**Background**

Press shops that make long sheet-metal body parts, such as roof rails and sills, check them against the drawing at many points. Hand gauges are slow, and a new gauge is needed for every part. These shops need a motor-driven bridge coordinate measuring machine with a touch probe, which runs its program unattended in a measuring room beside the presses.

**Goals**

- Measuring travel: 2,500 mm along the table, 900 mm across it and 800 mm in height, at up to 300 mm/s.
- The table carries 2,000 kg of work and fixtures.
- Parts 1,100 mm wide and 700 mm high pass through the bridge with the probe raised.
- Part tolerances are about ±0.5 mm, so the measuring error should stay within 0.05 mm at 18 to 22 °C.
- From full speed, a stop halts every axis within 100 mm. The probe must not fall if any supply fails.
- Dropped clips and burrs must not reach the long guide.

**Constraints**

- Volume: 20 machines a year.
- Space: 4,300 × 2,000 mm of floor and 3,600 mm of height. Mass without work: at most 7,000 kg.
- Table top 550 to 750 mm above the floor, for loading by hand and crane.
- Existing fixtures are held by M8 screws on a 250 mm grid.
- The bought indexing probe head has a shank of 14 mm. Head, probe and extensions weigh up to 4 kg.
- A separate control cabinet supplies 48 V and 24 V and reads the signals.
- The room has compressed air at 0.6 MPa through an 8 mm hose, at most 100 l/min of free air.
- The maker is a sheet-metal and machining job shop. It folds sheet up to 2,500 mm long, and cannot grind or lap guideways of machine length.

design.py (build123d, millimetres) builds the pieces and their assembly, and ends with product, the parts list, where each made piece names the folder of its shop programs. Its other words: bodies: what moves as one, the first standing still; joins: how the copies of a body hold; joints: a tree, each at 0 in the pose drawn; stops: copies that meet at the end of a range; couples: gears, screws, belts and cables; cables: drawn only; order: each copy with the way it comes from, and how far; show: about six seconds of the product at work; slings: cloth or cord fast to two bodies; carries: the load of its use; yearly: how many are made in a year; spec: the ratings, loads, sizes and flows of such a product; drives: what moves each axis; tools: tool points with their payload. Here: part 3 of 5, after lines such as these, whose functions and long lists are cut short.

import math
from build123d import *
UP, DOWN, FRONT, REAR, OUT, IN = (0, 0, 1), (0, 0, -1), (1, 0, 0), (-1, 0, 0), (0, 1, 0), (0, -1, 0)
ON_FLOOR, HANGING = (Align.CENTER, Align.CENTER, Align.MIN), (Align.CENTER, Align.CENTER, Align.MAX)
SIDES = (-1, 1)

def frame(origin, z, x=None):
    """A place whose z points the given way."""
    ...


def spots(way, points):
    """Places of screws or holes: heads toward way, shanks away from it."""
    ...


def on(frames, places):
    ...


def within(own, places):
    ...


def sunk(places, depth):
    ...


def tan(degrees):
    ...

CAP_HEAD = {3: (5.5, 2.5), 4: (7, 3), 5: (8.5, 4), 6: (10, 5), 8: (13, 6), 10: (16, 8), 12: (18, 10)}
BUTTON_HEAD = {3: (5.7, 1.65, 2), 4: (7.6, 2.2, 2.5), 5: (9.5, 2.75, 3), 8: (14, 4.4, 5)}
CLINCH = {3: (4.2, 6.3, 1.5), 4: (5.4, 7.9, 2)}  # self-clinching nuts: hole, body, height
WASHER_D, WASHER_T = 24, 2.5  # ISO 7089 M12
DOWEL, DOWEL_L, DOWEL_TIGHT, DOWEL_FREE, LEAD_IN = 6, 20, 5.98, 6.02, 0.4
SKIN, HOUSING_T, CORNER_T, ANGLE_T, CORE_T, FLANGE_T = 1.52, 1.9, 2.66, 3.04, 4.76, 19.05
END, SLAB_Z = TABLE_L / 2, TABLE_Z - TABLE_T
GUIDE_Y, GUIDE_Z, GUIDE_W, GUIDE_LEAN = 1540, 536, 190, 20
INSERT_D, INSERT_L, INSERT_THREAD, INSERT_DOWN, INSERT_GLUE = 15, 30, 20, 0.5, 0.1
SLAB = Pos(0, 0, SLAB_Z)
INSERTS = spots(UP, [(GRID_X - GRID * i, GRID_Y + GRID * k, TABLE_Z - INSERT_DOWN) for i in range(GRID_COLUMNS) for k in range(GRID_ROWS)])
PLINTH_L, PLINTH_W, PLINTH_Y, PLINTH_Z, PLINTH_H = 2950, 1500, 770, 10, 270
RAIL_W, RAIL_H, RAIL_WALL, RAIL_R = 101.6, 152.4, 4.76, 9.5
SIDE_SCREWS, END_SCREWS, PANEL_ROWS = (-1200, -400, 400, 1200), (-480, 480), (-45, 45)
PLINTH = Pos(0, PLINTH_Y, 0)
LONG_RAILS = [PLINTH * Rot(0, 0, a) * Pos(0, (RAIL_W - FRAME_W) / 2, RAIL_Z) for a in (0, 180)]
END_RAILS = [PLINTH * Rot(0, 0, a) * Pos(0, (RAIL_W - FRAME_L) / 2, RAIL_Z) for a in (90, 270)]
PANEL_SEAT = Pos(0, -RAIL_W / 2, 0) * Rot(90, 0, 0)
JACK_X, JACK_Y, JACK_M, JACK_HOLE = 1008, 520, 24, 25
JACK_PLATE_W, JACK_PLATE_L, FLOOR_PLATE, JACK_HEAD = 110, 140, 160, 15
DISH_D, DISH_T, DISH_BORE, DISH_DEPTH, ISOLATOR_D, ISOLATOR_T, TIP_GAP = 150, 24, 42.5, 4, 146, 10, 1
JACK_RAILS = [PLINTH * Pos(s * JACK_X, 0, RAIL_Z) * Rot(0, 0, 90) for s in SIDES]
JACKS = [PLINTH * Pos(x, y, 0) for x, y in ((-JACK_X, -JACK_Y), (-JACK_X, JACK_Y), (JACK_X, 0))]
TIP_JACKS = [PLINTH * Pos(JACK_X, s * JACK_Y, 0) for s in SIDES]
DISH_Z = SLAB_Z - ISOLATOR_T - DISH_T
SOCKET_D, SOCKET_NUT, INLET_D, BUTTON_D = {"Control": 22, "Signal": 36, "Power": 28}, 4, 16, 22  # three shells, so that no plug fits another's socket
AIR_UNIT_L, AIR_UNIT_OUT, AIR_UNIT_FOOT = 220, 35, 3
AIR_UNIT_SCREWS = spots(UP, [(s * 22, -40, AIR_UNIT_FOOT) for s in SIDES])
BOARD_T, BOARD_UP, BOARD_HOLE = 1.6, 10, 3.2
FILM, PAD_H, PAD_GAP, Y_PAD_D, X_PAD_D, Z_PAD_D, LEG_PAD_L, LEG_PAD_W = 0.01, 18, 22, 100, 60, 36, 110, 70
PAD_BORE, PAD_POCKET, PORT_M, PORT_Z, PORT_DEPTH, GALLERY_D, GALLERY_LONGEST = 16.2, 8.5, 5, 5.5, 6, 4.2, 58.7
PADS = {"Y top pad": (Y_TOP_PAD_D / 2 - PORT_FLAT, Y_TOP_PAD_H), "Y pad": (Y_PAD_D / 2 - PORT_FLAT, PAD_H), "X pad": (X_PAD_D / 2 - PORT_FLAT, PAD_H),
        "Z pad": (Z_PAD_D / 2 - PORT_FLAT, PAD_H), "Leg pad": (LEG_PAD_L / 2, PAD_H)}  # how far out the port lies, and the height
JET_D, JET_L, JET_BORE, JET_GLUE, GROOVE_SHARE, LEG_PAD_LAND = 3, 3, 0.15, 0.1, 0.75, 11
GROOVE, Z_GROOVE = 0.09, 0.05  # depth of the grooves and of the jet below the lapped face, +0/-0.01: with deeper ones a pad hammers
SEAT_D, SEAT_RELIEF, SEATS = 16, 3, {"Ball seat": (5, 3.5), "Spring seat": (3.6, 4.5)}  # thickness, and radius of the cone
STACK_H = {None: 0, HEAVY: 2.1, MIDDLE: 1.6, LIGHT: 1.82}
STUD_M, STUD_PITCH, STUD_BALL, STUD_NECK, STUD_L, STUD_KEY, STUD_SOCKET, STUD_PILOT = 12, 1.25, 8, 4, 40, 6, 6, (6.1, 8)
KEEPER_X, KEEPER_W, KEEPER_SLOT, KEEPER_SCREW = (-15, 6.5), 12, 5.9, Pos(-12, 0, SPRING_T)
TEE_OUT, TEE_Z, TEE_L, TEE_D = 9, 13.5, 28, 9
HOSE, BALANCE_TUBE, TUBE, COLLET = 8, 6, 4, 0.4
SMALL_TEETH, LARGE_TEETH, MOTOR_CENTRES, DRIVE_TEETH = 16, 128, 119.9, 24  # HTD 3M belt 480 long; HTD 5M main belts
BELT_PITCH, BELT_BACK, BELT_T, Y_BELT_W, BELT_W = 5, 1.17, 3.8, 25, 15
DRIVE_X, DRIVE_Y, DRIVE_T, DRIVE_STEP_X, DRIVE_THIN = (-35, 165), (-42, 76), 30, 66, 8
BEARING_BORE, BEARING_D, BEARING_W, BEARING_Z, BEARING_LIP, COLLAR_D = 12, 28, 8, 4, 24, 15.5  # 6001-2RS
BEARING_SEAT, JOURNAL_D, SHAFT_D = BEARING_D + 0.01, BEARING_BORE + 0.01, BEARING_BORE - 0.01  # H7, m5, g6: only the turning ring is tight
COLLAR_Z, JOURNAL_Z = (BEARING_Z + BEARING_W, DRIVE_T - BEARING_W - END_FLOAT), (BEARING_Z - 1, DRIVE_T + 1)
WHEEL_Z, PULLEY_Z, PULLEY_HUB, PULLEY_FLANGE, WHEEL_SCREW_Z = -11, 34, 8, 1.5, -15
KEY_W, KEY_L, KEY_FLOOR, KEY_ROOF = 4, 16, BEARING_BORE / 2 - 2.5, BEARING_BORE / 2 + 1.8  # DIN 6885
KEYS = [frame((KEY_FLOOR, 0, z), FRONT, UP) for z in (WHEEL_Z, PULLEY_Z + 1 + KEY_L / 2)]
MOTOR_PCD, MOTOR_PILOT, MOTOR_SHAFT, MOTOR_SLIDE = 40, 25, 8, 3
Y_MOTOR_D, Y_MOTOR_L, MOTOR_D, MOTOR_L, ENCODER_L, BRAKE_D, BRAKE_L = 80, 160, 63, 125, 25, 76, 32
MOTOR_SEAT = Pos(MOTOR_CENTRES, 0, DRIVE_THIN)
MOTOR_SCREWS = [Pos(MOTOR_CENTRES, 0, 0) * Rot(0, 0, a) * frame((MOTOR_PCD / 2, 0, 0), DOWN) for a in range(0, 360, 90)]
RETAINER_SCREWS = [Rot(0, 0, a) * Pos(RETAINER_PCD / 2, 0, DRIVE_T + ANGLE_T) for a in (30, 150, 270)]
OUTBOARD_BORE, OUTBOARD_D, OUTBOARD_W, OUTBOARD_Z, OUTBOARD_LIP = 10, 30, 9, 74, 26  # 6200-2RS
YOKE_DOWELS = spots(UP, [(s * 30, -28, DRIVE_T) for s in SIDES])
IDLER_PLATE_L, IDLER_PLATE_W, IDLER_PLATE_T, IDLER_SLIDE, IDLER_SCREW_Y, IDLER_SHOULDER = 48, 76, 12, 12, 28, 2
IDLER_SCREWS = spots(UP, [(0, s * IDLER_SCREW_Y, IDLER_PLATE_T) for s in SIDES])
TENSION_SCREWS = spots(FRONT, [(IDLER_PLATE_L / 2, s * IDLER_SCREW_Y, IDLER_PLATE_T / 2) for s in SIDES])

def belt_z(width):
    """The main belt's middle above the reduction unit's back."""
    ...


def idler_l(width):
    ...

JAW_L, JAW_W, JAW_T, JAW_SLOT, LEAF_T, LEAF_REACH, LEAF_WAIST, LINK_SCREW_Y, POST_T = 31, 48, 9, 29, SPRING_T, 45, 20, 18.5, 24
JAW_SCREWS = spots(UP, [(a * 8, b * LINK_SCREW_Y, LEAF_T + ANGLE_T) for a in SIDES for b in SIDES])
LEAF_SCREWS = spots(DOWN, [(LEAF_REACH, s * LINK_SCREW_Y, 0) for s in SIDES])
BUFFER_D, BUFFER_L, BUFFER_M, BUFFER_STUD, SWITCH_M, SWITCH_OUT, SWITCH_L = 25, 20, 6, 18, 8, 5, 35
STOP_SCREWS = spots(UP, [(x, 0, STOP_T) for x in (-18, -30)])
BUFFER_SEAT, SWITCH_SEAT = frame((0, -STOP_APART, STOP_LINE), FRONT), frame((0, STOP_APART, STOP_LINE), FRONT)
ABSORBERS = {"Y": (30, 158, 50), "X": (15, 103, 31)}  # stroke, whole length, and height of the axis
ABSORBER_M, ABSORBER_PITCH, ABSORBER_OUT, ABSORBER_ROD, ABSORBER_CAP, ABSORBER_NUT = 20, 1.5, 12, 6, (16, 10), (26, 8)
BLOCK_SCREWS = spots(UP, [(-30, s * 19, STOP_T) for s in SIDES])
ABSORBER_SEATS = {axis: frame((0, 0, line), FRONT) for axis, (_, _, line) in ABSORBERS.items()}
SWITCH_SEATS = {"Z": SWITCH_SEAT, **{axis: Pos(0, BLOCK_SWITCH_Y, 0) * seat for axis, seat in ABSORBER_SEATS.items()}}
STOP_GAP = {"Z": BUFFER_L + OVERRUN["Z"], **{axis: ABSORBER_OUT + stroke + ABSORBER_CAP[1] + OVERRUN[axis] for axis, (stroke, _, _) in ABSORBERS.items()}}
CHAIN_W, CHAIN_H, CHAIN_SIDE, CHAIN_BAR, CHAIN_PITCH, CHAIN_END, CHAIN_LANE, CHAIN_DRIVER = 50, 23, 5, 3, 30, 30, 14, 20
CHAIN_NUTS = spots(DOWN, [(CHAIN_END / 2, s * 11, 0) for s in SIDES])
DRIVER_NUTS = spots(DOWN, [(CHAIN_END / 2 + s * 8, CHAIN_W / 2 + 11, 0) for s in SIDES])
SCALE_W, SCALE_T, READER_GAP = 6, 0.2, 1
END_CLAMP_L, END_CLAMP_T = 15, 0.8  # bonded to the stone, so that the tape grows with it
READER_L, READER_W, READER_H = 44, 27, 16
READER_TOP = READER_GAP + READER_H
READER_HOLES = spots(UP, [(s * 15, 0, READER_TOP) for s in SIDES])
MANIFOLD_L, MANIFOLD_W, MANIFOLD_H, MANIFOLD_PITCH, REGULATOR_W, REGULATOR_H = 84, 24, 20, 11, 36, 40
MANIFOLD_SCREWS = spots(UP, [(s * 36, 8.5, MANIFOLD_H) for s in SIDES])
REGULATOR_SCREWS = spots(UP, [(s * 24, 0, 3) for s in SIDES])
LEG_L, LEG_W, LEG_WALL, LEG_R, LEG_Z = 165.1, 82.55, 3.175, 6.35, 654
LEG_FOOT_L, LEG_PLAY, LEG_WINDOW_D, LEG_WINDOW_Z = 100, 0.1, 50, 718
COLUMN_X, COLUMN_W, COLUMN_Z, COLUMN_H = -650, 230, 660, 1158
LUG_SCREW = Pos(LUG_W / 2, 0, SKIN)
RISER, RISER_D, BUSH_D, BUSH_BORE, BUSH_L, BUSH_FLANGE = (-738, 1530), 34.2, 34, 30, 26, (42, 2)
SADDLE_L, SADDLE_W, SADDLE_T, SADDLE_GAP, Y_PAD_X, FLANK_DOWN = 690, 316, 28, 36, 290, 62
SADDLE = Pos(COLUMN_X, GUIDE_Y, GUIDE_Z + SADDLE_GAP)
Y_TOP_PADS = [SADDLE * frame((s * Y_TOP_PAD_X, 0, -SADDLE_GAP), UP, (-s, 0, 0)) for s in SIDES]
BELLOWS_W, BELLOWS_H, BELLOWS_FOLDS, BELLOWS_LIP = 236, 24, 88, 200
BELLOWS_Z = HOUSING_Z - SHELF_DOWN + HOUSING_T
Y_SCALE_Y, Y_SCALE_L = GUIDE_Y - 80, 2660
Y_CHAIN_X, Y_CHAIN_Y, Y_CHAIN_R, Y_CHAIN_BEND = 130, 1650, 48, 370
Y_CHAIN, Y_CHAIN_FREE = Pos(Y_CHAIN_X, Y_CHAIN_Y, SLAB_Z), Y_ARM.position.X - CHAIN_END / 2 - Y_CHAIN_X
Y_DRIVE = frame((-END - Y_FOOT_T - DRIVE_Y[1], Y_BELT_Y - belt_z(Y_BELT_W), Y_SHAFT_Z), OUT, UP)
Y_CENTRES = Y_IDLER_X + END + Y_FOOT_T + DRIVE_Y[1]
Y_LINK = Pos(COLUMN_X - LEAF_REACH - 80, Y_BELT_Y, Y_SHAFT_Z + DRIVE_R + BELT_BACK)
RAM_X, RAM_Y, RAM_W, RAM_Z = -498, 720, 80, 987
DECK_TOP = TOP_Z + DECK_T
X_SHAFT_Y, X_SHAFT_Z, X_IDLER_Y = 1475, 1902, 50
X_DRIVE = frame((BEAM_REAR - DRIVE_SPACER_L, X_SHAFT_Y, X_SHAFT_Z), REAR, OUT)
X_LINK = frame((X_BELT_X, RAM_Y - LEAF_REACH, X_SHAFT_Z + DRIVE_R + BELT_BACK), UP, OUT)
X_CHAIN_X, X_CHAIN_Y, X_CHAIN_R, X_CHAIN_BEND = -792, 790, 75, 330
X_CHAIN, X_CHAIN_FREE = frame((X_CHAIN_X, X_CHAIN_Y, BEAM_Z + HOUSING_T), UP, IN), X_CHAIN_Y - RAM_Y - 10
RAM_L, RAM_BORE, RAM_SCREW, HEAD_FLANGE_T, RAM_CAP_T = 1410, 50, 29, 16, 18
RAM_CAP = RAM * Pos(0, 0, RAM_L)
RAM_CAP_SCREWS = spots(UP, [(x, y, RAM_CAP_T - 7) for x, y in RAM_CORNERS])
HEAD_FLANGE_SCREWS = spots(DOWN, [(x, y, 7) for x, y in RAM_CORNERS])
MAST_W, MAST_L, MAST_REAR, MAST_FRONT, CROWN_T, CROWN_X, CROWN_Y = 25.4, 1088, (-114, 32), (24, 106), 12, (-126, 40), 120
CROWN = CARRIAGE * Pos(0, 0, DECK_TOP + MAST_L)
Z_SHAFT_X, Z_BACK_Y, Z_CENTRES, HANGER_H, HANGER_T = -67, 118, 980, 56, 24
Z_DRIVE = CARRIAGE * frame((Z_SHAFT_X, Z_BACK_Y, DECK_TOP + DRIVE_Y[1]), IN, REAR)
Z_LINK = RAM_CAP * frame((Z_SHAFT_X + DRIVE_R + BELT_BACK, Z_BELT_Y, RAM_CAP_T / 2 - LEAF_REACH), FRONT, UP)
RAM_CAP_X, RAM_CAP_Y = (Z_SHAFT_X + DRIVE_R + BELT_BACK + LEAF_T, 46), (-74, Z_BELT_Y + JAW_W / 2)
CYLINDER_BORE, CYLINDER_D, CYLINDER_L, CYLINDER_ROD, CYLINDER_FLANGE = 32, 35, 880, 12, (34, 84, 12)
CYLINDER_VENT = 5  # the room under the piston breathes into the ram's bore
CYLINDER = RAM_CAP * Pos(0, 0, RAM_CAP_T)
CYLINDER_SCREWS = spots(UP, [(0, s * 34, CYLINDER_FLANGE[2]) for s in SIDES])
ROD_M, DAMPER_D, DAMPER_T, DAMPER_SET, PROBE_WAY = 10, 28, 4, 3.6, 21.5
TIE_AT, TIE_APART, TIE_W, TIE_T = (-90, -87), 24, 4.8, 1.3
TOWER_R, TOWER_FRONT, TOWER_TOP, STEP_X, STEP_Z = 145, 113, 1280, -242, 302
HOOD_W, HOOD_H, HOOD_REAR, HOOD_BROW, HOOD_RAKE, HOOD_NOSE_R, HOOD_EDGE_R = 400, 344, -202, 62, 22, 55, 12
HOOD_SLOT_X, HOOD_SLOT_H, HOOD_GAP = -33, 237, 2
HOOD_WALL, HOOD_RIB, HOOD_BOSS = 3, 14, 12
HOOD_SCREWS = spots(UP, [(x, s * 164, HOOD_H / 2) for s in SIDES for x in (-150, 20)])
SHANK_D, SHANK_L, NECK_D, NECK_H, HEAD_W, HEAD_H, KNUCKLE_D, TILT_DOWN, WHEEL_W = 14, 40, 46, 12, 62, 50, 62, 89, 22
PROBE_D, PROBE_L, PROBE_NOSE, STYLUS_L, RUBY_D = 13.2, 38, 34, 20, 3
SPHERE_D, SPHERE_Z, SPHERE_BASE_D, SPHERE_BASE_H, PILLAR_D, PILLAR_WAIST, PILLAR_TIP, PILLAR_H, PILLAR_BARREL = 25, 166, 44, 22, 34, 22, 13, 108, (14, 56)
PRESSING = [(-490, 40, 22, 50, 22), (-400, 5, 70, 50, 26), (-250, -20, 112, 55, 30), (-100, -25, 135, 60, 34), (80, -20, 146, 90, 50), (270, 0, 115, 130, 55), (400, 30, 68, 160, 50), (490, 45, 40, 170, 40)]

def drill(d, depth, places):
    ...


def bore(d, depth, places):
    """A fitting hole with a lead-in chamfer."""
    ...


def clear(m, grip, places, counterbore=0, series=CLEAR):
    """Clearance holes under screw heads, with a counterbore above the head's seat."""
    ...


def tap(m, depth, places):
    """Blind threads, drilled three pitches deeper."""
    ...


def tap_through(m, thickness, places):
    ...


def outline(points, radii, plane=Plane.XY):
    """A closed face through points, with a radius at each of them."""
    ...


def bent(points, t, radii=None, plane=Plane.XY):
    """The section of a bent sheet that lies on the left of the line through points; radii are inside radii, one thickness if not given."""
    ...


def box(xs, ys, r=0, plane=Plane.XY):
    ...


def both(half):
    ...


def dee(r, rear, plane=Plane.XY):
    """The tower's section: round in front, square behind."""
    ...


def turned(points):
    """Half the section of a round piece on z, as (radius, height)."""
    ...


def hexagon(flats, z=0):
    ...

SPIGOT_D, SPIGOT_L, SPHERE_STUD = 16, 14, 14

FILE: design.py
def hood_body(inset, edge=True):
    """The hood's outer shape, or the room that lies so far inside it."""
    half, brow = HOOD_H / 2 - inset, HOOD_BROW - inset / math.cos(math.radians(HOOD_RAKE))
    rear = HOOD_REAR - bool(inset)
    side = [(rear, -half), (brow + (HOOD_H / 2 + half) * tan(HOOD_RAKE), -half), (brow + inset * tan(HOOD_RAKE), half), (rear, half)]
    with BuildPart() as part:
        extrude(outline(side, [0, HOOD_NOSE_R - inset, max(HOOD_EDGE_R + 2 - inset, 1), 0], Plane.XZ), HOOD_W / 2 - inset, both=True)
        if edge:
            fillet([e for e in part.edges() if abs(abs(e.center().Y) - HOOD_W / 2 + inset) < 0.01 and e.center().X > rear + 1], HOOD_EDGE_R - inset)
    return part.part


def hood_half(side):
    with BuildPart() as rib:
        add(hood_body(1))
        add(hood_body(HOOD_RIB, edge=False), mode=Mode.SUBTRACT)
        Box(HOOD_W * 2, 2 * HOOD_WALL, HOOD_H * 2, mode=Mode.INTERSECT)
    screws = [p for p in HOOD_SCREWS if p.position.Y * side > 0]
    outer, room = hood_body(0), hood_body(HOOD_WALL)
    with BuildPart() as part:
        add(outer)
        add(room, mode=Mode.SUBTRACT)
        add(rib.part)
        with Locations(*sunk(screws, 1)):
            Cylinder(HOOD_BOSS / 2, HOOD_H / 2 - DECK_TOP - 1, align=HANGING)
        extrude(dee(TOWER_R + HOOD_GAP, HOOD_REAR - 2), HOOD_H, both=True, mode=Mode.SUBTRACT)
        extrude(box((HOOD_REAR - 10, HOOD_SLOT_X), both(HOOD_SLOT_H / 2), 3, Plane.XZ), HOOD_W, both=True, mode=Mode.SUBTRACT)
        clear(4, HOOD_H / 2 - DECK_TOP, screws)
        split(bisect_by=Plane.XZ, keep=Keep.TOP if side < 0 else Keep.BOTTOM)
    return part.part


def make_hood_left():
    return hood_half(-1)


def make_hood_right():
    return hood_half(1)


# ---------------------------------------------------------------- ram

RAM_THREADS = [(6, 18, sunk(on([Pos(0, 0, RAM_L)], RAM_CAP_SCREWS), RAM_CAP_T - 7) + sunk(on([Pos(0, 0, -HEAD_FLANGE_T)], HEAD_FLANGE_SCREWS), HEAD_FLANGE_T - 7))]


def make_ram():
    """Lapped black granite, core-drilled for the balance cylinder and the probe's cable."""
    with BuildPart() as part:
        Box(RAM_W, RAM_W, RAM_L, align=ON_FLOOR)
        chamfer(part.edges(), 1)
        drill(RAM_BORE, RAM_L, [Pos(0, 0, RAM_L)])
        for m, depth, places in RAM_THREADS:
            drill(m, depth, places)
    return part.part


def make_ram_cap():
    with BuildPart() as part:
        extrude(box(RAM_CAP_X, RAM_CAP_Y, 1), RAM_CAP_T)
        drill(CYLINDER_D + 0.4, RAM_CAP_T, [Pos(0, 0, RAM_CAP_T)])
        extrude(box((0, PROBE_WAY + 5), both(5), 4.9), RAM_CAP_T, mode=Mode.SUBTRACT)  # the probe cable's way
        clear(6, RAM_CAP_T - 7, RAM_CAP_SCREWS, 7)
        tap_through(5, RAM_CAP_T, within(RAM_CAP, sunk(on([CYLINDER], CYLINDER_SCREWS), CYLINDER_FLANGE[2])))
        tap(4, 12, within(RAM_CAP, sunk(on([Z_LINK], LEAF_SCREWS), LEAF_T)))
    return part.part


SHANK_SCREW = frame((-RAM_W / 2, 0, HEAD_FLANGE_T / 2), REAR)


def make_head_flange():
    with BuildPart() as part:
        extrude(box(both(RAM_W / 2), both(RAM_W / 2), 2), HEAD_FLANGE_T)
        bore(SHANK_D + 0.02, HEAD_FLANGE_T, [frame((0, 0, 0), DOWN)])
        clear(6, HEAD_FLANGE_T - 7, HEAD_FLANGE_SCREWS, 7)
        drill(6, RAM_W / 2 - 5, [SHANK_SCREW])
    return part.part


# ---------------------------------------------------------------- bought parts, drawn simply

def revolved(points):
    with BuildPart() as part:
        revolve(turned(points))
    return part.part


def ring(inner, outer, low, high):
    return revolved([(inner / 2, low), (outer / 2, low), (outer / 2, high), (inner / 2, high)])


def shank(m, length):
    return [(0, -length), (m / 2 - 0.4, -length), (m / 2, 0.4 - length), (m / 2, 0)]


def make_cap_screw(m, length):
    head, key = CAP_HEAD[m]
    with BuildPart() as part:
        revolve(turned([*shank(m, length), (head / 2, 0), (head / 2, 0.9 * m), (head / 2 - 0.1 * m, m), (0, m)]))
        extrude(hexagon(key, m), -0.55 * m, mode=Mode.SUBTRACT)
    return part.part


def make_button_screw(m, length):
    head, high, key = BUTTON_HEAD[m]
    with BuildPart() as part:
        revolve(outline([*shank(m, length), (head / 2, 0), (head / 2, 0.15 * high), (0.31 * head, high), (0, high)], [0, 0, 0, 0, 0, 0, 0.2 * m, 0], Plane.XZ))
        extrude(hexagon(key, high), -0.7 * high, mode=Mode.SUBTRACT)
    return part.part


def make_set_screw(m, length):
    with BuildPart() as part:
        revolve(turned([*shank(m, length), (0, 0)]))
        extrude(hexagon(m / 2), -0.4 * m, mode=Mode.SUBTRACT)
    return part.part


def make_jack_bolt(length):
    with BuildPart() as part:
        revolve(turned([*shank(JACK_M, length), (0, 0)]))
        extrude(hexagon(36), JACK_HEAD)
    return part.part


def make_nut(m, flats, high):
    with BuildPart() as part:
        extrude(hexagon(flats), high)
        drill(m, high, [Pos(0, 0, high)])
    return part.part


def make_lock_nut():
    """ISO 7040 M10."""
    with BuildPart() as part:
        extrude(hexagon(16), 8.4)
        revolve(turned([(0, 8.4), (7.5, 8.4), (6.4, 11.4), (0, 11.4)]))
        drill(ROD_M, 11.4, [Pos(0, 0, 11.4)])
    return part.part


def make_clinch_nut(m):
    hole, body, high = CLINCH[m]
    return revolved([(m / 2, -0.9), (hole / 2, -0.9), (hole / 2, 0), (body / 2, 0), (body / 2, high), (m / 2, high)])


def make_beam_washer():
    return ring(13, WASHER_D, 0, WASHER_T)


def make_key():
    with BuildPart() as part:
        with BuildSketch():
            SlotOverall(KEY_L, KEY_W)
        extrude(amount=KEY_W)
    return part.part


def make_table_insert():
    """M8 with 20 of thread; the grooves key it into the adhesive."""
    r = INSERT_D / 2
    with BuildPart() as part:
        revolve(turned([(0, -INSERT_L), (r - 0.5, -INSERT_L), (r, 0.5 - INSERT_L), (r, -0.5), (r - 0.5, 0), (0, 0)]))
        for z in (-10, -20):
            revolve(box((r - 0.8, r + 1), (z - 2, z), plane=Plane.XZ), mode=Mode.SUBTRACT)
        drill(8, INSERT_THREAD, [Pos()])
    return part.part


def make_dowel(d, length):
    r = d / 2
    return revolved([(0, 0), (r - 0.6, 0), (r, 0.6), (r, length - 0.6), (r - 0.6, length), (0, length)])


STANDOFF = {3: (5.5, 6), 5: (8, 8)}  # across flats, length of the stud


def make_standoff(m, length):
    flats, stud = STANDOFF[m]
    with BuildPart() as part:
        extrude(hexagon(flats), length)
        revolve(turned([*shank(m, stud), (0, 0)]))
        drill(m, min(length - 2, 12), [Pos(0, 0, length)])
    return part.part


def make_spring_stack(kind):
    return ring(8.2, 16, 0, STACK_H[kind])


def make_jet():
    return revolved([(JET_BORE / 2, 0), (JET_D / 2, 0), (JET_D / 2, JET_L), (0.5, JET_L), (0.5, 0.3), (JET_BORE / 2, 0.3)])


def make_blanking_plug(d):
    r = (d + COLLET) / 2
    return revolved([(0, -10), (r, -10), (r, 0), (d / 2 + 1, 0), (d / 2 + 1, 8), (0, 8)])


def make_air_tee(reach=TEE_OUT):
    """Its stud points to -x; the tube passes along y."""
    with BuildPart() as part:
        with Locations(frame((-4.5, 0, 0), FRONT)):
            Cylinder(PORT_M / 2, 4.5, align=ON_FLOOR)
        with Locations(frame((0, 0, 0), FRONT)):
            Cylinder(4, reach + 3, align=ON_FLOOR)
        with Locations((reach, 0, 0)):
            Cylinder(3, TEE_Z - PORT_Z, align=ON_FLOOR)
        with Locations(frame((reach, 0, TEE_Z - PORT_Z), OUT)):
            Cylinder(TEE_D / 2, TEE_L)
            Cylinder((TUBE + COLLET) / 2, TEE_L, mode=Mode.SUBTRACT)
        drill(2, reach + 4.5, [frame((-4.5, 0, 0), REAR)])
        drill(2, TEE_Z - PORT_Z, [Pos(reach, 0, TEE_Z - PORT_Z)])
    return part.part


MANIFOLD_BORE_Y, MANIFOLD_BORE_Z = -4, 9
MANIFOLD_PORTS = [frame(((k - 2) * MANIFOLD_PITCH, MANIFOLD_BORE_Y, MANIFOLD_H), UP) for k in range(5)]
MANIFOLD_ENDS = [frame((s * MANIFOLD_L / 2, MANIFOLD_BORE_Y, MANIFOLD_BORE_Z), (s, 0, 0)) for s in SIDES]


def make_manifold():
    with BuildPart() as part:
        extrude(box(both(MANIFOLD_L / 2), both(MANIFOLD_W / 2), 2), MANIFOLD_H)
        drill(HOSE + COLLET, MANIFOLD_L, MANIFOLD_ENDS[:1])
        drill(TUBE + COLLET, MANIFOLD_H - MANIFOLD_BORE_Z, MANIFOLD_PORTS)
        clear(4, MANIFOLD_H, MANIFOLD_SCREWS)
    return part.part


REGULATOR_PORTS = [frame((0, s * REGULATOR_W / 2, 20), (0, s, 0)) for s in SIDES]


def make_regulator():
    with BuildPart() as part:
        extrude(box(both(30), both(REGULATOR_W / 2), 2), 3)
        extrude(box(both(REGULATOR_W / 2), both(REGULATOR_W / 2), 4), REGULATOR_H)
        revolve(turned([(0, REGULATOR_H), (17, REGULATOR_H), (11, 62), (5, 62), (5, 72), (14, 72), (14, 86), (0, 86)]))
        drill(BALANCE_TUBE + COLLET, REGULATOR_W / 2, REGULATOR_PORTS[:1])
        drill(TUBE + COLLET, REGULATOR_W / 2, REGULATOR_PORTS[1:])
        clear(4, 3, REGULATOR_SCREWS)
    return part.part


AIR_UNIT_PORTS = [frame((s * AIR_UNIT_L / 2, 0, AIR_UNIT_OUT), (s, 0, 0)) for s in SIDES]
AIR_UNIT_PLUGS = [frame((x, -62, AIR_UNIT_OUT), IN) for x in (50, 90)]


def make_air_unit():
    """From -x: shut-off valve, two filters, regulator with gauge, solenoid valve, pressure switch; the bowls hang toward +y."""
    with BuildPart() as part:
        extrude(box(both(32), (-50, 20), 3), AIR_UNIT_FOOT)
        extrude(box(both(14), both(15)), AIR_UNIT_OUT)
        with Locations(frame((0, 0, AIR_UNIT_OUT), FRONT)):
            Cylinder(12, AIR_UNIT_L)
        with Locations(*[(x, 0, AIR_UNIT_OUT) for x in (-92, -56, -20, 16, 52, 90)]):
            Box(32, 36, 36)
        drawn = [(-92, 11, -40), (-56, 15, 95), (-20, 15, 95), (16, 14, 70), (50, 13, -62), (90, 11, -62)]
        for x, r, reach in drawn:
            with Locations(frame((x, 0, AIR_UNIT_OUT), (0, reach, 0))):
                Cylinder(r, abs(reach), align=ON_FLOOR)
        with Locations((16, 0, AIR_UNIT_OUT + 18)):
            Cylinder(20, 22, align=ON_FLOOR)
        drill(HOSE + COLLET, AIR_UNIT_L, AIR_UNIT_PORTS[:1])
        clear(4, AIR_UNIT_FOOT, AIR_UNIT_SCREWS)
    return part.part


SOCKET_IN, INLET_IN, BUTTON_IN, BUTTON_NUT = 24, 18, 47, 6


def make_socket(use):
    r = SOCKET_D[use] / 2
    return revolved([(0, -SOCKET_IN), (r - 2, -SOCKET_IN), (r - 2, -12), (r, -12), (r, 0), (r + 3, 0), (r + 3, 3), (r, 3), (r, 16), (r - 2, 16), (r - 2, 5), (0, 5)])


def make_air_inlet():
    r = INLET_D / 2
    return revolved([(4.2, -INLET_IN), (r - 1, -INLET_IN), (r - 1, -12), (r, -12), (r, 0), (r + 3, 0), (r + 3, 5), (r - 1, 5), (r - 1, 16), (4.2, 16)])


def make_stop_button():
    r = BUTTON_D / 2
    return revolved([(0, -BUTTON_IN), (r - 1, -BUTTON_IN), (r - 1, -13), (r, -13), (r, 0), (14.75, 0), (14.75, 11), (9, 11), (9, 20), (20, 20), (20, 30), (14, 37), (0, 39)])


def make_button_nut():
    return ring(BUTTON_D, 29, 0, BUTTON_NUT)


def make_riser_bush():
    r, (flange, t) = BUSH_BORE / 2, BUSH_FLANGE
    return revolved([(r, t - BUSH_L), (BUSH_D / 2, t - BUSH_L), (BUSH_D / 2, 0), (flange / 2, 0), (flange / 2, t), (r + 1, t), (r, t - 1)])


def make_hole_plug():
    r = LEG_WINDOW_D / 2 - 0.05
    return revolved([(0, 0), (r - 1.2, 0), (r - 1.2, -11), (r - 0.4, -11), (r + 0.45, -LEG_WALL - 0.05), (r, -LEG_WALL - 0.05), (r, 0), (r + 3, 0), (r + 2.5, 1.5), (0, 1.5)])


def make_buffer():
    return revolved([*shank(BUFFER_M, BUFFER_STUD), (BUFFER_D / 2, 0), (BUFFER_D / 2, BUFFER_L - 2), (BUFFER_D / 2 - 2, BUFFER_L), (0, BUFFER_L)])


def absorber_body_l(axis):
    stroke, whole, _ = ABSORBERS[axis]
    return whole - stroke - ABSORBER_CAP[1]


def make_shock_absorber(axis):
    r, rod, back, inside = ABSORBER_M / 2, ABSORBER_ROD / 2 + 0.03, ABSORBER_OUT - absorber_body_l(axis), ABSORBER_OUT - ABSORBERS[axis][0] - 20
    return revolved([(0, back), (r - 1, back), (r, back + 1), (r, ABSORBER_OUT - 1), (r - 1, ABSORBER_OUT), (rod, ABSORBER_OUT), (rod, inside), (0, inside)])


def make_absorber_rod(axis):
    r, (cap, high), neck = ABSORBER_ROD / 2, ABSORBER_CAP, ABSORBER_OUT + ABSORBERS[axis][0]
    return revolved([(0, ABSORBER_OUT - 18), (r, ABSORBER_OUT - 18), (r, neck), (cap / 2, neck), (cap / 2, neck + high - 1), (cap / 2 - 1, neck + high), (0, neck + high)])


def make_switch():
    return revolved([(0, SWITCH_OUT - SWITCH_L), (SWITCH_M / 2, SWITCH_OUT - SWITCH_L), (SWITCH_M / 2, SWITCH_OUT), (0, SWITCH_OUT)])


def make_scale(length):
    with BuildPart() as part:
        Box(length, SCALE_W, SCALE_T, align=ON_FLOOR)
        with Locations(*[(s * (length - END_CLAMP_L) / 2, 0, 0) for s in SIDES]):
            Box(END_CLAMP_L, SCALE_W, END_CLAMP_T, align=ON_FLOOR)
    return part.part


def make_read_head():
    with BuildPart() as part:
        extrude(box(both(READER_L / 2), both(READER_W / 2), 3, Plane.XY.offset(READER_GAP)), READER_H)
        drill(3, 10, READER_HOLES)
    return part.part


def make_bearing_inner():
    return ring(BEARING_BORE, 17.1, 0, BEARING_W)


def make_bearing_outer():
    return ring(17.2, BEARING_D, 0, BEARING_W)


def make_outboard_inner():
    return ring(OUTBOARD_BORE, 16.4, 0, OUTBOARD_W)


def make_outboard_outer():
    return ring(16.5, OUTBOARD_D, 0, OUTBOARD_W)


MOTOR_SHAFT_L, PINION_SCREW_Z = 28, 2

def make_motor(d, length):
    """The flange lies on z = 0, the shaft points to -z; an encoder closes the far end."""
    r = d / 2
    with BuildPart() as part:
        revolve(turned([(MOTOR_SHAFT / 2 + 0.03, -2), (MOTOR_PILOT / 2, -2), (MOTOR_PILOT / 2, 0), (r - 1, 0), (r, 1), (r, length - 1), (r - 1, length), (22, length), (22, length + ENCODER_L), (0, length + ENCODER_L),
                        (0, length - 4), (MOTOR_SHAFT / 2 + 0.03, length - 4), (MOTOR_SHAFT / 2 + 0.03, length - 16), (0.3 * d + 0.5, length - 16), (0.3 * d + 0.5, 16), (MOTOR_SHAFT / 2 + 0.03, 16)]))
        drill(5, 10, within(MOTOR_SEAT, sunk(MOTOR_SCREWS, DRIVE_THIN)))
    return part.part


def make_rotor(d, length):
    r = MOTOR_SHAFT / 2
    with BuildPart() as part:
        revolve(turned([(0, -MOTOR_SHAFT_L), (r, -MOTOR_SHAFT_L), (r, 16.05), (0.3 * d, 16.05), (0.3 * d, length - 16.05), (r, length - 16.05), (r, length - 5), (0, length - 5)]))
        with Locations((r, 0, -MOTOR_SHAFT_L)):
            Box(1, MOTOR_SHAFT, MOTOR_SHAFT_L - 3, align=ON_FLOOR, mode=Mode.SUBTRACT)
    return part.part


def make_brake():
    """Spring-applied, on the motor's rear end round the encoder's neck."""
    return revolved([(22, 0), (BRAKE_D / 2, 0), (BRAKE_D / 2, BRAKE_L), (0, BRAKE_L), (0, ENCODER_L), (22, ENCODER_L)])


TOOTH = {3: (0.38, 1.2, 0.83), 5: (0.57, 2.06, BELT_BACK)}  # HTD: land inside the pitch line, depth of a tooth, back outside it


def toothed(teeth, pitch, z):
    land, depth, _ = TOOTH[pitch]
    tip = teeth * pitch / (2 * math.pi) - land
    corners = [(r, (k + f) * 2 * math.pi / teeth) for k in range(teeth) for r, f in ((tip, -0.16), (tip, 0.16), (tip - depth, 0.28), (tip - depth, 0.72))]
    return Plane.XY.offset(z) * Face(Wire.make_polygon([(r * math.cos(a), r * math.sin(a), 0) for r, a in corners]))


def flanged_teeth(teeth, pitch, width, flange_d, flange_t, middle):
    extrude(toothed(teeth, pitch, middle), width / 2 + 1, both=True)
    with Locations(*[(0, 0, middle + s * (width / 2 + 1 + flange_t / 2)) for s in SIDES]):
        Cylinder(flange_d / 2, flange_t)


PINION_HUB, PULLEY_HUB_D, PULLEY_FLANGE_D, WHEEL_HUB = 17, 27, 42, 30


def make_pinion():
    with BuildPart() as part:
        flanged_teeth(SMALL_TEETH, 3, BELT_W, 20, 1, WHEEL_Z)
        with Locations((0, 0, WHEEL_Z + BELT_W / 2 + 2)):
            Cylinder(PINION_HUB / 2, 7, align=ON_FLOOR)
        Cylinder(MOTOR_SHAFT / 2, 60, mode=Mode.SUBTRACT)
        drill(3, PINION_HUB / 2, [frame((PINION_HUB / 2, 0, PINION_SCREW_Z), FRONT)])
    return part.part


def keyed_bore():
    Cylinder(BEARING_BORE / 2, 100, mode=Mode.SUBTRACT)
    Box(KEY_ROOF, KEY_W, 100, align=(Align.MIN, Align.CENTER, Align.CENTER), mode=Mode.SUBTRACT)


PULLEY_SCREWS = [frame((PULLEY_HUB_D / 2, 0, PULLEY_HUB / 2), FRONT), frame((0, PULLEY_HUB_D / 2, PULLEY_HUB / 2), OUT)]


def make_large_pulley():
    with BuildPart() as part:
        extrude(toothed(LARGE_TEETH, 3, WHEEL_Z), BELT_W / 2 + 1, both=True)
        revolve(box((WHEEL_HUB / 2, 53), (WHEEL_Z - 10, WHEEL_Z + 3), plane=Plane.XZ), mode=Mode.SUBTRACT)
        keyed_bore()
        drill(5, 62, [frame((62, 0, WHEEL_SCREW_Z), FRONT)])
    return part.part


def make_drive_pulley(width):
    with BuildPart() as part:
        flanged_teeth(DRIVE_TEETH, 5, width, PULLEY_FLANGE_D, PULLEY_FLANGE, belt_z(width) - PULLEY_Z)
        Cylinder(PULLEY_HUB_D / 2, PULLEY_HUB, align=ON_FLOOR)
        keyed_bore()
        drill(5, PULLEY_HUB_D / 2 - 2, PULLEY_SCREWS)
    return part.part


def make_idler_wheel(width):
    with BuildPart() as part:
        flanged_teeth(DRIVE_TEETH, 5, width, PULLEY_FLANGE_D, PULLEY_FLANGE, idler_l(width) / 2)
        Cylinder(7.03, 100, mode=Mode.SUBTRACT)
    return part.part


def make_idler_sleeve(width):
    length, rim = idler_l(width), IDLER_SHOULDER - 0.25
    return revolved([(4.05, 0), (9, 0), (9, rim), (7, rim), (7, length - rim), (9, length - rim), (9, length), (4.05, length)])


def make_belt(pitch, width, first, second, centres, jaw=0):
    """Round two pulleys of so many teeth, the first on z and the second along +x, with a gap between teeth at the jaw's middle."""
    land, depth, back = TOOTH[pitch]
    r1, r2 = (n * pitch / (2 * math.pi) for n in (first, second))
    a = math.asin((r1 - r2) / centres)
    run = centres * math.cos(a)
    def at(s, h, side):
        return Vector((r1 + h) * math.sin(a) + s * math.cos(a), side * ((r1 + h) * math.cos(a) - s * math.sin(a)), -width / 2)
    def loop(h, teeth):
        runs = [Edge.make_line(at(*p, side), at(*q, side)) for side in SIDES for p, q in zip([(0, h), *teeth], [*teeth, (run, h)])]
        return Wire([*runs, Edge.make_three_point_arc(at(0, h, 1), (-r1 - h, 0, -width / 2), at(0, h, -1)), Edge.make_three_point_arc(at(run, h, 1), (centres + r2 + h, 0, -width / 2), at(run, h, -1))])
    start, stop = math.sqrt(2 * r1 * depth) + pitch, run - math.sqrt(2 * r2 * depth) - pitch
    start += (jaw - start) % pitch
    teeth = [(start + (k + f) * pitch, -land - d) for k in range(int((stop - start) / pitch)) for f, d in ((0.15, 0), (0.32, depth), (0.68, depth), (0.85, 0))]
    with BuildPart() as part:
        extrude(Face(loop(back, []), [loop(-land, teeth)]), width, dir=UP, clean=False)
    return part.part


def main_belt(width, unit, centres, link, way):
    return make_belt(BELT_PITCH, width, DRIVE_TEETH, DRIVE_TEETH, centres, (link.position - unit.position).dot(Vector(way)))


def make_y_belt():
    return main_belt(Y_BELT_W, Y_DRIVE, Y_CENTRES, Y_LINK, FRONT)


def make_x_belt():
    return main_belt(BELT_W, X_DRIVE, X_SHAFT_Y - X_IDLER_Y, X_LINK, IN)


def make_z_belt():
    return main_belt(BELT_W, Z_DRIVE, Z_CENTRES, Z_LINK, UP)


CHAIN_NUT = 5


def cable_chain(r, bend, free):
    def band(inset, past):
        high, far = 2 * r + CHAIN_H - inset, bend + r + CHAIN_H / 2 - inset
        return bent([(-past, inset), (far, inset), (far, high), (free - past, high)], CHAIN_H - 2 * inset, [r - CHAIN_H / 2 + inset] * 2, Plane.XZ)
    inside, window = CHAIN_W - 2 * CHAIN_SIDE, CHAIN_PITCH - 10
    runs = [Pos(x, 0, z + CHAIN_H / 2) for start, z in ((0, 0), (free, 2 * r)) for x in range(bend - CHAIN_PITCH // 2, int(start) + CHAIN_END + window // 2, -CHAIN_PITCH)]
    turn = [Pos(bend, 0, r + CHAIN_H / 2) * Rot(0, a, 0) * Pos(0, 0, r) for a in range(15, 180, 30)]
    with BuildPart() as part:
        extrude(band(0, 0), CHAIN_W / 2, both=True)
        extrude(band(CHAIN_BAR, 1), inside / 2, both=True, mode=Mode.SUBTRACT)
        with Locations(*runs, *turn):
            Box(window - 4, inside, CHAIN_H + 6, mode=Mode.SUBTRACT)
        with Locations(*CHAIN_NUTS):
            Cylinder(4.5, CHAIN_NUT, align=HANGING)
        drill(4, CHAIN_NUT, CHAIN_NUTS)
    return part.part


def make_chain_driver():
    """The chain's moving end, pinned to the side of its last link."""
    with BuildPart() as part:
        extrude(box((0, CHAIN_END), (CHAIN_W / 2 + 0.1, CHAIN_W / 2 + CHAIN_DRIVER), 2), CHAIN_H)
        drill(4, 2 * CHAIN_NUT, DRIVER_NUTS)
    return part.part


def make_y_cable_chain():
    return cable_chain(Y_CHAIN_R, Y_CHAIN_BEND, Y_CHAIN_FREE)


def make_x_cable_chain():
    return cable_chain(X_CHAIN_R, X_CHAIN_BEND, X_CHAIN_FREE)


def make_cable_tie():
    """Through the tower plate, and round the tube and the cable that lie under it."""
    half, low = (TIE_APART - TIE_T) / 2, -BALANCE_TUBE - 0.8
    with BuildPart() as part:
        extrude(box(both(half + TIE_T), (low - TIE_T, CROWN_T + TIE_T), TIE_T, Plane.YZ), TIE_W / 2, both=True)
        extrude(box(both(half), (low, CROWN_T), plane=Plane.YZ), TIE_W, both=True, mode=Mode.SUBTRACT)
        with Locations((0, 0, CROWN_T + TIE_T)):
            Box(8, 8, 4, align=ON_FLOOR)
    return part.part


BELLOWS_SPANS = [END - s * COLUMN_X - SADDLE_L / 2 + (HOUSING_T if s > 0 else 0) for s in SIDES]
BELLOWS = [Pos(COLUMN_X + s * SADDLE_L / 2, GUIDE_Y, BELLOWS_Z) * Rot(0, 0, 90 - 90 * s) for s in SIDES]


def make_bellows(span):
    """Pleats of coated fabric between two end stiffeners."""
    step = (span - 4) / (2 * BELLOWS_FOLDS)
    under = [(2 + k * step, (BELLOWS_H - 2.5) * (k % 2)) for k in range(2 * BELLOWS_FOLDS + 1)]
    section = [(0, 0), *under, (span, 0), (span, BELLOWS_H), (span - 2, BELLOWS_H), *[(x, z + 2.5) for x, z in under[::-1]], (2, BELLOWS_H), (0, BELLOWS_H)]
    with BuildPart() as part:
        extrude(outline(section, [0] * len(section), Plane.XZ), BELLOWS_W / 2, both=True)
    return part.part


CYLINDER_PORT = frame((0, -24, CYLINDER_FLANGE[2]), UP)
ROD_TOP = CROWN.position.Z + CROWN_T + 19 - CYLINDER.position.Z
ROD_THREAD, PISTON_Z = 55, -190


def make_cylinder():
    wide, long, thick = CYLINDER_FLANGE
    with BuildPart() as part:
        extrude(box(both(wide / 2), both(long / 2), 4), thick)
        Cylinder(CYLINDER_D / 2, CYLINDER_L, align=HANGING)
        drill(CYLINDER_BORE, CYLINDER_L - 20, [Pos(0, 0, -10)])
        drill(CYLINDER_ROD + 0.06, 30, [Pos(0, 0, thick)])
        drill(CYLINDER_VENT, 10, [frame((0, 0, -CYLINDER_L), DOWN)])
        drill(BALANCE_TUBE + COLLET, 8, [CYLINDER_PORT])
        clear(5, thick, CYLINDER_SCREWS)
    return part.part


def make_cylinder_rod():
    r, piston = CYLINDER_ROD / 2, CYLINDER_BORE / 2 - 0.03
    return revolved([(0, PISTON_Z), (piston, PISTON_Z), (piston, PISTON_Z + 20), (r, PISTON_Z + 20), (r, ROD_TOP - ROD_THREAD), (ROD_M / 2, ROD_TOP - ROD_THREAD), (ROD_M / 2, ROD_TOP), (0, ROD_TOP)])


def make_large_washer():
    return ring(10.5, 30, 0, 2.5)


KNUCKLE_TOP = TILT_DOWN - NECK_H - HEAD_H - 0.1
LAMP = frame((HEAD_W / 2, 0, -NECK_H - HEAD_H / 2 - 3), FRONT, OUT)


def make_head_body():
    with BuildPart() as part:
        Cylinder(SHANK_D / 2, SHANK_L, align=ON_FLOOR)
        Cylinder(NECK_D / 2, NECK_H, align=HANGING)
        extrude(box(both(HEAD_W / 2), both(HEAD_W / 2), 8, Plane.XY.offset(-NECK_H)), -6)
        extrude(box(both(HEAD_W / 2), both(HEAD_W / 2), 18, Plane.XY.offset(-NECK_H)), -HEAD_H)
        chamfer(part.edges().group_by(Axis.Z)[0], 4)
        drill(30.06, 25, [frame((0, 0, -NECK_H - HEAD_H), DOWN)])
        drill(40.1, 5.1, [frame((0, 0, -NECK_H - HEAD_H + 19.9), DOWN)])
    return part.part


def make_head_lamp():
    with BuildPart() as part:
        extrude(box(both(10), both(15), 4), 1.5)
    return part.part


def make_head_swivel():
    with BuildPart() as part:
        Sphere(KNUCKLE_D / 2)
        Box(KNUCKLE_D, KNUCKLE_D, 2 * KNUCKLE_TOP, mode=Mode.INTERSECT)
        revolve(turned([(0, KNUCKLE_TOP - 1), (15, KNUCKLE_TOP - 1), (15, KNUCKLE_TOP + 20.05), (20, KNUCKLE_TOP + 20.05), (20, KNUCKLE_TOP + 25.05), (0, KNUCKLE_TOP + 25.05)]))
        extrude(outline([(-40, -40), (40, -40), (40, 21), (-40, 21)], [0] * 4, Plane.XZ), WHEEL_W / 2 + 0.05, both=True, mode=Mode.SUBTRACT)
        with Locations(frame((0, 0, 0), OUT)):
            Cylinder(6.03, WHEEL_W + 16, mode=Mode.SUBTRACT)
    return part.part


def make_head_tilt():
    with BuildPart() as part:
        with Locations(frame((0, 0, 0), OUT)):
            Cylinder(20.5, WHEEL_W)
            Cylinder(6, WHEEL_W + 15.9)
        Cylinder(8, PROBE_NOSE, align=HANGING)
        drill(8, 8, [frame((0, 0, -PROBE_NOSE), DOWN)])
    return part.part


def make_probe():
    r = PROBE_D / 2
    with BuildPart() as part:
        revolve(turned([(0, 6), (4, 6), (4, 0), (r, 0), (r, -17), (r - 0.5, -17.5), (r, -18), (r, 6 - PROBE_L), (2, -PROBE_L), (0, -PROBE_L)]))
        drill(2, 5, [frame((0, 0, -PROBE_L), DOWN)])
    return part.part


def make_stylus():
    with BuildPart() as part:
        revolve(turned([(0, 3), (1, 3), (1, 0), (1.5, 0), (1.5, -3), (0.75, -6), (0.75, -STYLUS_L), (0, -STYLUS_L)]))
        with Locations((0, 0, -STYLUS_L)):
            Sphere(RUBY_D / 2)
    return part.part


SPHERE_STEM = SPHERE_Z - SPHERE_BASE_H - PILLAR_H


def make_reference_sphere():
    with BuildPart() as part:
        revolve(turned([*shank(6, 9), (5.5, 0), (5.5, 6), (3.5, 10), (3.5, SPHERE_STEM), (0, SPHERE_STEM)]))
        with Locations((0, 0, SPHERE_STEM)):
            Sphere(SPHERE_D / 2)
    return part.part


KNOB_L = SPHERE_BASE_D / 2 - SPIGOT_D / 2 + 0.02


def make_knob():
    return revolved([*shank(5, KNOB_L)[:3], (2.5, 2), (5, 2), (5, 8), (11, 8), (12, 9), (12, 17), (11, 18), (0, 18)])


def make_pressing():
    def channel(x, y, top, width, depth):
        half = [(width / 2, top - depth), (width / 2 - 6, top), (6 - width / 2, top), (-width / 2, top - depth), (2 - width / 2, top - depth), (7.6 - width / 2, top - 2), (width / 2 - 7.6, top - 2), (width / 2 - 2, top - depth)]
        return Face(Wire.make_polygon([(x, y + u, z) for u, z in half]))
    with BuildPart() as part:
        loft([channel(*row) for row in PRESSING], ruled=True)
    return part.part


# ---------------------------------------------------------------- where each copy goes, in the order of assembly

PLACES, BODIES, JOINS, COUPLES, JOINTS, ORDER = {}, {"base": []}, [], [], [], []
STEPS, SLIDES = [ORDER], {"Y": FRONT, "X": OUT, "Z": UP}


def toward(place, way=UP):
    """A direction of a place, in the product's frame."""
    return [round(v, 6) + 0 for v in (place * Pos(*way)).position - place.position]


def name(piece, body, place):
    PLACES.setdefault(piece, []).append(place)
    BODIES.setdefault(body, []).append(f"{piece}-{len(PLACES[piece])}")
    return BODIES[body][-1]


def put(copies, way=None, travel=None, **how):
    STEPS[-1].append({"put": copies, **({"from": list(way), "travel": travel} if way else {}), **how})


def fit(piece, body, places, way=None, travel=60, **how):
    """Names the copies and puts them in from way, or else each from its own +z."""
    copies, ways = [name(piece, body, p) for p in places], [tuple(way or toward(p)) for p in places]
    for each in dict.fromkeys(ways):
        put([c for c, w in zip(copies, ways) if w == each], None if how or not STEPS[-1] else each, travel, **how)
    return copies


def screw(kind, body, places):
    return fit(kind, body, places, travel=int(kind.rpartition("x")[2]) + 10)


def aside():
    STEPS.append([])


def bring(group, way=None, travel=None, **how):
    """Ends the group that was built aside, and puts it in."""
    steps = STEPS.pop()
    if way or how:
        put(["@" + group], way if STEPS[-1] else None, travel, **how)
    ORDER.insert(len(ORDER) - (STEPS[-1] is ORDER), {"group": group, "steps": steps})


def join(kind, copies, others):
    JOINS.extend([a, b, kind] for a in copies for b in others)


def fit_clinch(m, body, holes, sheet):
    """Self-clinching nuts, pressed in from behind."""
    join("press", fit(f"Clinch nut M{m}", body, on(holes, [Pos(0, 0, -HOUSING_T) * Rot(180, 0, 0)]), travel=5), sheet)


def fit_plugs(piece, body, places, fitting):
    join("press", fit(piece, body, places, travel=12), fitting)  # pushed into the fitting, whose collet grips it


def fit_pad(piece, body, pad, springs=None, last=None, **how):
    """The pad with its jet, springs, seat and tee is shut onto its stud by the keeper, and the stud screwed into its plate from the guide's side.
    last: the way in which the air arrives at the last pad of a line, whose tee is plugged on the far side."""
    (reach, high), cup = PADS[piece], "Spring seat" if springs else "Ball seat"
    back, (thick, cone) = pad * Pos(0, 0, FILM + high), SEATS[cup]
    under = back * Pos(0, 0, STACK_H[springs] - PAD_POCKET)
    aside()
    copy = fit(piece, body, [pad * Pos(0, 0, FILM)])
    join("glue", fit("Jet", body, [pad * Pos(0, 0, FILM + (Z_GROOVE if piece == "Z pad" else GROOVE))], toward(pad, DOWN), 8), copy)
    if springs:
        fit(springs, body, sunk([back], PAD_POCKET), travel=15)
    fit(cup, body, [under], travel=15)
    fit("Ball stud", body, [under * Pos(0, 0, thick - cone + STUD_BALL / math.sqrt(2))], travel=15)
    fit("Pad keeper", body, [back], toward(pad, REAR), reach + 10)
    screw("Button screw M3x6", body, [back * KEEPER_SCREW])
    tee = fit("Air tee", body, [pad * Pos(reach, 0, FILM + PORT_Z)], toward(pad, FRONT), 15)
    if last:
        s = math.copysign(1, Vector(last).dot(Vector(toward(pad, OUT))))
        fit_plugs("Tube plug", body, [pad * frame((reach + TEE_OUT, s * TEE_L / 2, FILM + TEE_Z), (0, s, 0))], tee)
    bring(f"air bearing {copy[0]}", **(how or {"way": toward(pad, DOWN), "travel": STUD_L + 5}))
    return copy


def lock_studs(body, pads, plate_top, travel=25):
    """A sprung pad's stud stays a turn back until its guide is in; then it is drawn up against the springs and locked."""
    for pad in pads:
        fit("Stud nut", body, [pad * Pos(0, 0, plate_top)], travel=travel)


def fit_dowels(piece, length, body, mouths, plate):
    join("press", fit(piece, body, sunk(mouths, length / 2), travel=length + 5), plate)


def fit_reader(body, reader, screws, kind, shim=None):
    if shim:
        fit(shim, body, [reader * Pos(0, 0, READER_TOP)], toward(reader, DOWN), 40)
    fit("Read head", body, [reader], toward(reader, DOWN), 20)
    screw(kind, body, screws)


def fit_stops(axis, body, places):
    """Gives the copies that the slide strikes."""
    struck = []
    for stop in places:
        aside()
        if axis in ABSORBERS:
            block, place = fit(f"{axis} stop block", body, [stop]), stop * ABSORBER_SEATS[axis]
            put(parts := [name(f"{axis} shock absorber", body, place), name(f"{axis} absorber rod", body, place)], toward(place), absorber_body_l(axis))
            fit("Absorber nut", body, [place], travel=STOP_GAP[axis])
            struck += parts[1:]
        else:
            block = fit("Stop block", body, [stop])
            struck += fit("Buffer", body, [stop * BUFFER_SEAT], travel=25)
        fit("Limit switch", body, [stop * SWITCH_SEATS[axis]], travel=40)
        fit("Switch nut", body, [stop * SWITCH_SEATS[axis]], travel=20)
        bring(f"end stop on {block[0]}", toward(stop), 20)
        screw("Screw M6x25" if axis in ABSORBERS else "Screw M5x20", body, on([stop], BLOCK_SCREWS if axis in ABSORBERS else STOP_SCREWS))
    return struck


def hinge(joint, body, place):
    JOINTS.append({"name": joint, "type": "hinge", "on": body, "moves": joint, "at": list(place.position), "axis": toward(place)})


def fit_bearing(kind, body, shaft, spindle, place, way):
    put(rings := [name(f"{kind} inner ring", shaft, place), name(f"{kind} outer ring", body, place)], way, 50)
    join("press", rings[:1], spindle)


def fit_reduction(axis, body, unit, motor, pulley):
    """Plate, shaft on two bearings, motor, reduction belt and drive pulley. The inner rings are pressed onto the shaft; the outer rings slide into their seats."""
    shaft, rotor, back = f"{axis} shaft", f"{axis} rotor", toward(unit, DOWN)
    plate = fit("Y drive plate" if axis == "Y" else "Drive plate", body, [unit])
    aside()
    spindle = fit("Y drive shaft" if axis == "Y" else "Drive shaft", shaft, [unit])
    fit_bearing("Bearing", body, shaft, spindle, unit * Pos(0, 0, BEARING_Z), back)
    if axis != "Y":
        fit_bearing("Bearing", body, shaft, spindle, unit * Pos(0, 0, COLLAR_Z[1]), toward(unit))
    bring(f"{axis} shaft with bearings", toward(unit), 60)
    if axis == "Y":
        fit_dowels("Dowel", DOWEL_L, body, on([unit], YOKE_DOWELS), plate)
    else:
        fit("Bearing retainer", body, [unit * Pos(0, 0, DRIVE_T)])
        screw("Screw M4x10", body, on([unit], RETAINER_SCREWS))
    fit("Key", shaft, on([unit], KEYS), travel=8)
    drive = fit(pulley, shaft, [unit * Pos(0, 0, PULLEY_Z)])
    screw("Set screw M5x5", shaft, [unit * Pos(0, 0, PULLEY_Z) * p * Pos(0, 0, r + 5 - PULLEY_HUB_D / 2) for p, r in zip(PULLEY_SCREWS, (KEY_FLOOR + KEY_W, SHAFT_D / 2))])
    if axis == "Y":
        fit_bearing("Outboard bearing", body, shaft, spindle, unit * Pos(0, 0, OUTBOARD_Z), toward(unit))
    wheel = fit("Large pulley", shaft, [unit], back, 30)
    fit("Set screw M5x5", shaft, [unit * frame((KEY_FLOOR + KEY_W + 5, 0, WHEEL_SCREW_Z), FRONT)], travel=60)
    aside()
    parts = [name(f"{motor} case", body, unit * MOTOR_SEAT), name(f"{motor} rotor", rotor, unit * MOTOR_SEAT)]
    put(parts + [name("Z brake", body, unit * MOTOR_SEAT * Pos(0, 0, MOTOR_L))] if axis == "Z" else parts)
    pinion = fit("Motor pulley", rotor, [unit * Pos(MOTOR_CENTRES, 0, 0)], back, 35)
    screw("Set screw M3x5", rotor, [unit * frame((MOTOR_CENTRES + MOTOR_SHAFT / 2 - 0.5 + 5, 0, PINION_SCREW_Z), FRONT)])
    bring(f"{axis} motor", toward(unit), 40)
    screw("Screw M5x16", body, on([unit], MOTOR_SCREWS))
    belt = fit("Reduction belt", body, [unit * Pos(0, 0, WHEEL_Z)], in_place="wound")  # slipped over the slackened pulleys
    hinge(shaft, body, unit)
    hinge(rotor, body, unit * MOTOR_SEAT)
    COUPLES.append({"follows": rotor, "drive": shaft, "between": pinion + wheel, "belt": belt[0]})
    return parts, drive[0]


def fit_idler(axis, body, plate, size, width, fix):
    aside()
    fit("Idler plate", body, [plate])
    seat = plate * Pos(0, 0, IDLER_PLATE_T)
    parts = [name(f"{size} idler wheel", f"{axis} idler", seat), name(f"{size} idler sleeve", body, seat)]
    put(parts, toward(plate), 20)
    screw("Screw M8x45" if width > BELT_W else "Screw M8x35", body, [seat * Pos(0, 0, idler_l(width))])
    bring(f"{axis} idler", toward(plate), 20)
    screw(fix, body, on([plate], IDLER_SCREWS))
    screw("Set screw M5x20", body, on([plate], sunk(TENSION_SCREWS, IDLER_PLATE_L / 2 - 3 - 20)))
    hinge(f"{axis} idler", body, seat)
    return parts[0]


def fit_leaf(body, link):
    fit("Link leaf", body, [link], toward(link, DOWN), 20)
    screw("Screw M4x10", body, on([link], LEAF_SCREWS))


def fit_belt(axis, body, mover, unit, idler, width, link, drive, wheel, out):
    along = (idler * Pos(0, 0, IDLER_PLATE_T + idler_l(width) / 2)).position - (unit * Pos(0, 0, belt_z(width))).position
    belt = fit(f"{axis} belt", body, [frame(tuple((unit * Pos(0, 0, belt_z(width))).position), toward(unit), tuple(along.normalized()))], in_place="wound")  # slipped over the slackened pulleys
    jaw = fit("Belt jaw", mover, [link], path=[[6 * v for v in toward(link, DOWN)], *out])
    fit("Jaw plate", mover, [link * Pos(0, 0, LEAF_T)], travel=20)
    screw("Screw M4x12", mover, on([link], JAW_SCREWS))
    hand = Vector(toward(unit)).cross(Vector(toward(link))).dot(Vector(SLIDES[axis]))
    COUPLES.append({"follows": f"{axis} shaft", "drive": axis, "ratio": hand * 360 / (BELT_PITCH * DRIVE_TEETH), "between": [drive, jaw[0]], "belt": belt[0]})
    COUPLES.append({"follows": f"{axis} idler", "drive": f"{axis} shaft", "between": [wheel, drive], "belt": belt[0]})


def fit_chain(axis, body, mover, chain, driver, fixed_screws, driver_screws):
    put([name(f"{axis} cable chain", body, chain), name(f"{axis} chain driver", mover, driver)], in_place="threaded")
    screw("Button screw M4x6", body, fixed_screws)
    screw("Button screw M4x6", mover, driver_screws)


def fit_board(piece, body, place, screws):
    fit("Standoff M3x10", body, sunk(on([place], screws), BOARD_T + BOARD_UP), travel=15)
    fit(piece, body, [place], travel=20)
    screw("Screw M3x6", body, on([place], screws))


def fit_manifold(body, place, plug, spare):
    manifold = fit("Manifold", body, [place], travel=20)
    screw("Screw M4x30", body, on([place], MANIFOLD_SCREWS))
    fit_plugs(plug, body, on([place], spare), manifold)


def fit_lugs(piece, body, lugs, walls):
    copies = [fit(piece, body, [place], travel=20) for place in lugs]
    for copy, wall in zip(copies, walls):
        join("weld", copy, wall)
    for copy, place in zip(copies, lugs):
        fit_clinch(4, body, sunk([place * LUG_SCREW], SKIN), copy)


def fit_through_panel(piece, nut, body, places):
    fit(piece, body, places)
    fit(nut, body, on(places, [Pos(0, 0, -HOUSING_T) * Rot(180, 0, 0)]), travel=50)


# Set screws, and all screws on bridge, carriage and ram, go in with medium thread lock.

# The base frame is welded (the corner posts from inside, clear of the panels), and the table lowered onto its jacks
first = fit("Long rail", "base", LONG_RAILS[:1])
ends, bearers = fit("End rail", "base", END_RAILS, UP, 200), fit("Jack rail", "base", JACK_RAILS, UP, 200)
longs = first + fit("Long rail", "base", LONG_RAILS[1:], OUT)
join("weld", longs, ends + bearers)
for piece, z, way in (("Floor plate", 0, DOWN), ("Jack plate", FLANGE_T + RAIL_H, UP)):
    for copy, jack in zip(fit(piece, "base", on(JACKS + TIP_JACKS, [Pos(0, 0, z)]), way), JACKS + TIP_JACKS):
        join("weld", [copy], [bearers[jack.position.X > 0]])
for turn, (a, b) in zip((0, 90, 180, 270), ((1, -1), (1, 1), (-1, 1), (-1, -1))):
    corner = fit("Corner post", "base", [PLINTH * Pos(a * PLINTH_L / 2, b * PLINTH_W / 2, PLINTH_Z) * Rot(0, 0, turn)], (a, b, 0), 150)
    join("weld", corner, [longs[b > 0], ends[a < 0]])
for piece, rails, xs in (("Side panel", LONG_RAILS, SIDE_SCREWS), ("End panel", END_RAILS, END_SCREWS)):
    fit(piece, "base", on(rails, [PANEL_SEAT]))
    screw("Black screw M5x10", "base", on(on(rails, [PANEL_SEAT]), spots(UP, [(x, y, SKIN) for x in xs for y in PANEL_ROWS])))
fit("Jack nut", "base", on(JACKS + TIP_JACKS, [Pos(0, 0, 2 * FLANGE_T + RAIL_H)]), travel=120)
screw("Jack bolt M24x100", "base", on(JACKS, [Pos(0, 0, DISH_Z + DISH_DEPTH - JACK_HEAD)]))
screw("Jack bolt M24x120", "base", on(TIP_JACKS, [Pos(0, 0, SLAB_Z - TIP_GAP - JACK_HEAD)]))
dishes, isolators = fit("Jack dish", "base", on(JACKS, [Pos(0, 0, DISH_Z)])), fit("Isolator", "base", on(JACKS, [Pos(0, 0, DISH_Z + DISH_T)]))
table = [name("Table", "base", SLAB)]
put(table + [name("Table insert", "base", p) for p in INSERTS], UP, 60)
JOINS.extend([a, b, "glue"] for a, b in zip(isolators, dishes))
join("rests", table, isolators)
join("glue", fit("Y scale", "base", [Pos(Y_PAD_X, Y_SCALE_Y, GUIDE_Z)], travel=120), table)

# The saddle with its six pads slides onto the dovetail from the front
aside()
fit("Saddle", "bridge", [SADDLE])
for pad in Y_TOP_PADS:
    fit_pad("Y top pad", "bridge", pad)
lock_studs("bridge", Y_TOP_PADS, SADDLE_GAP + SADDLE_T)
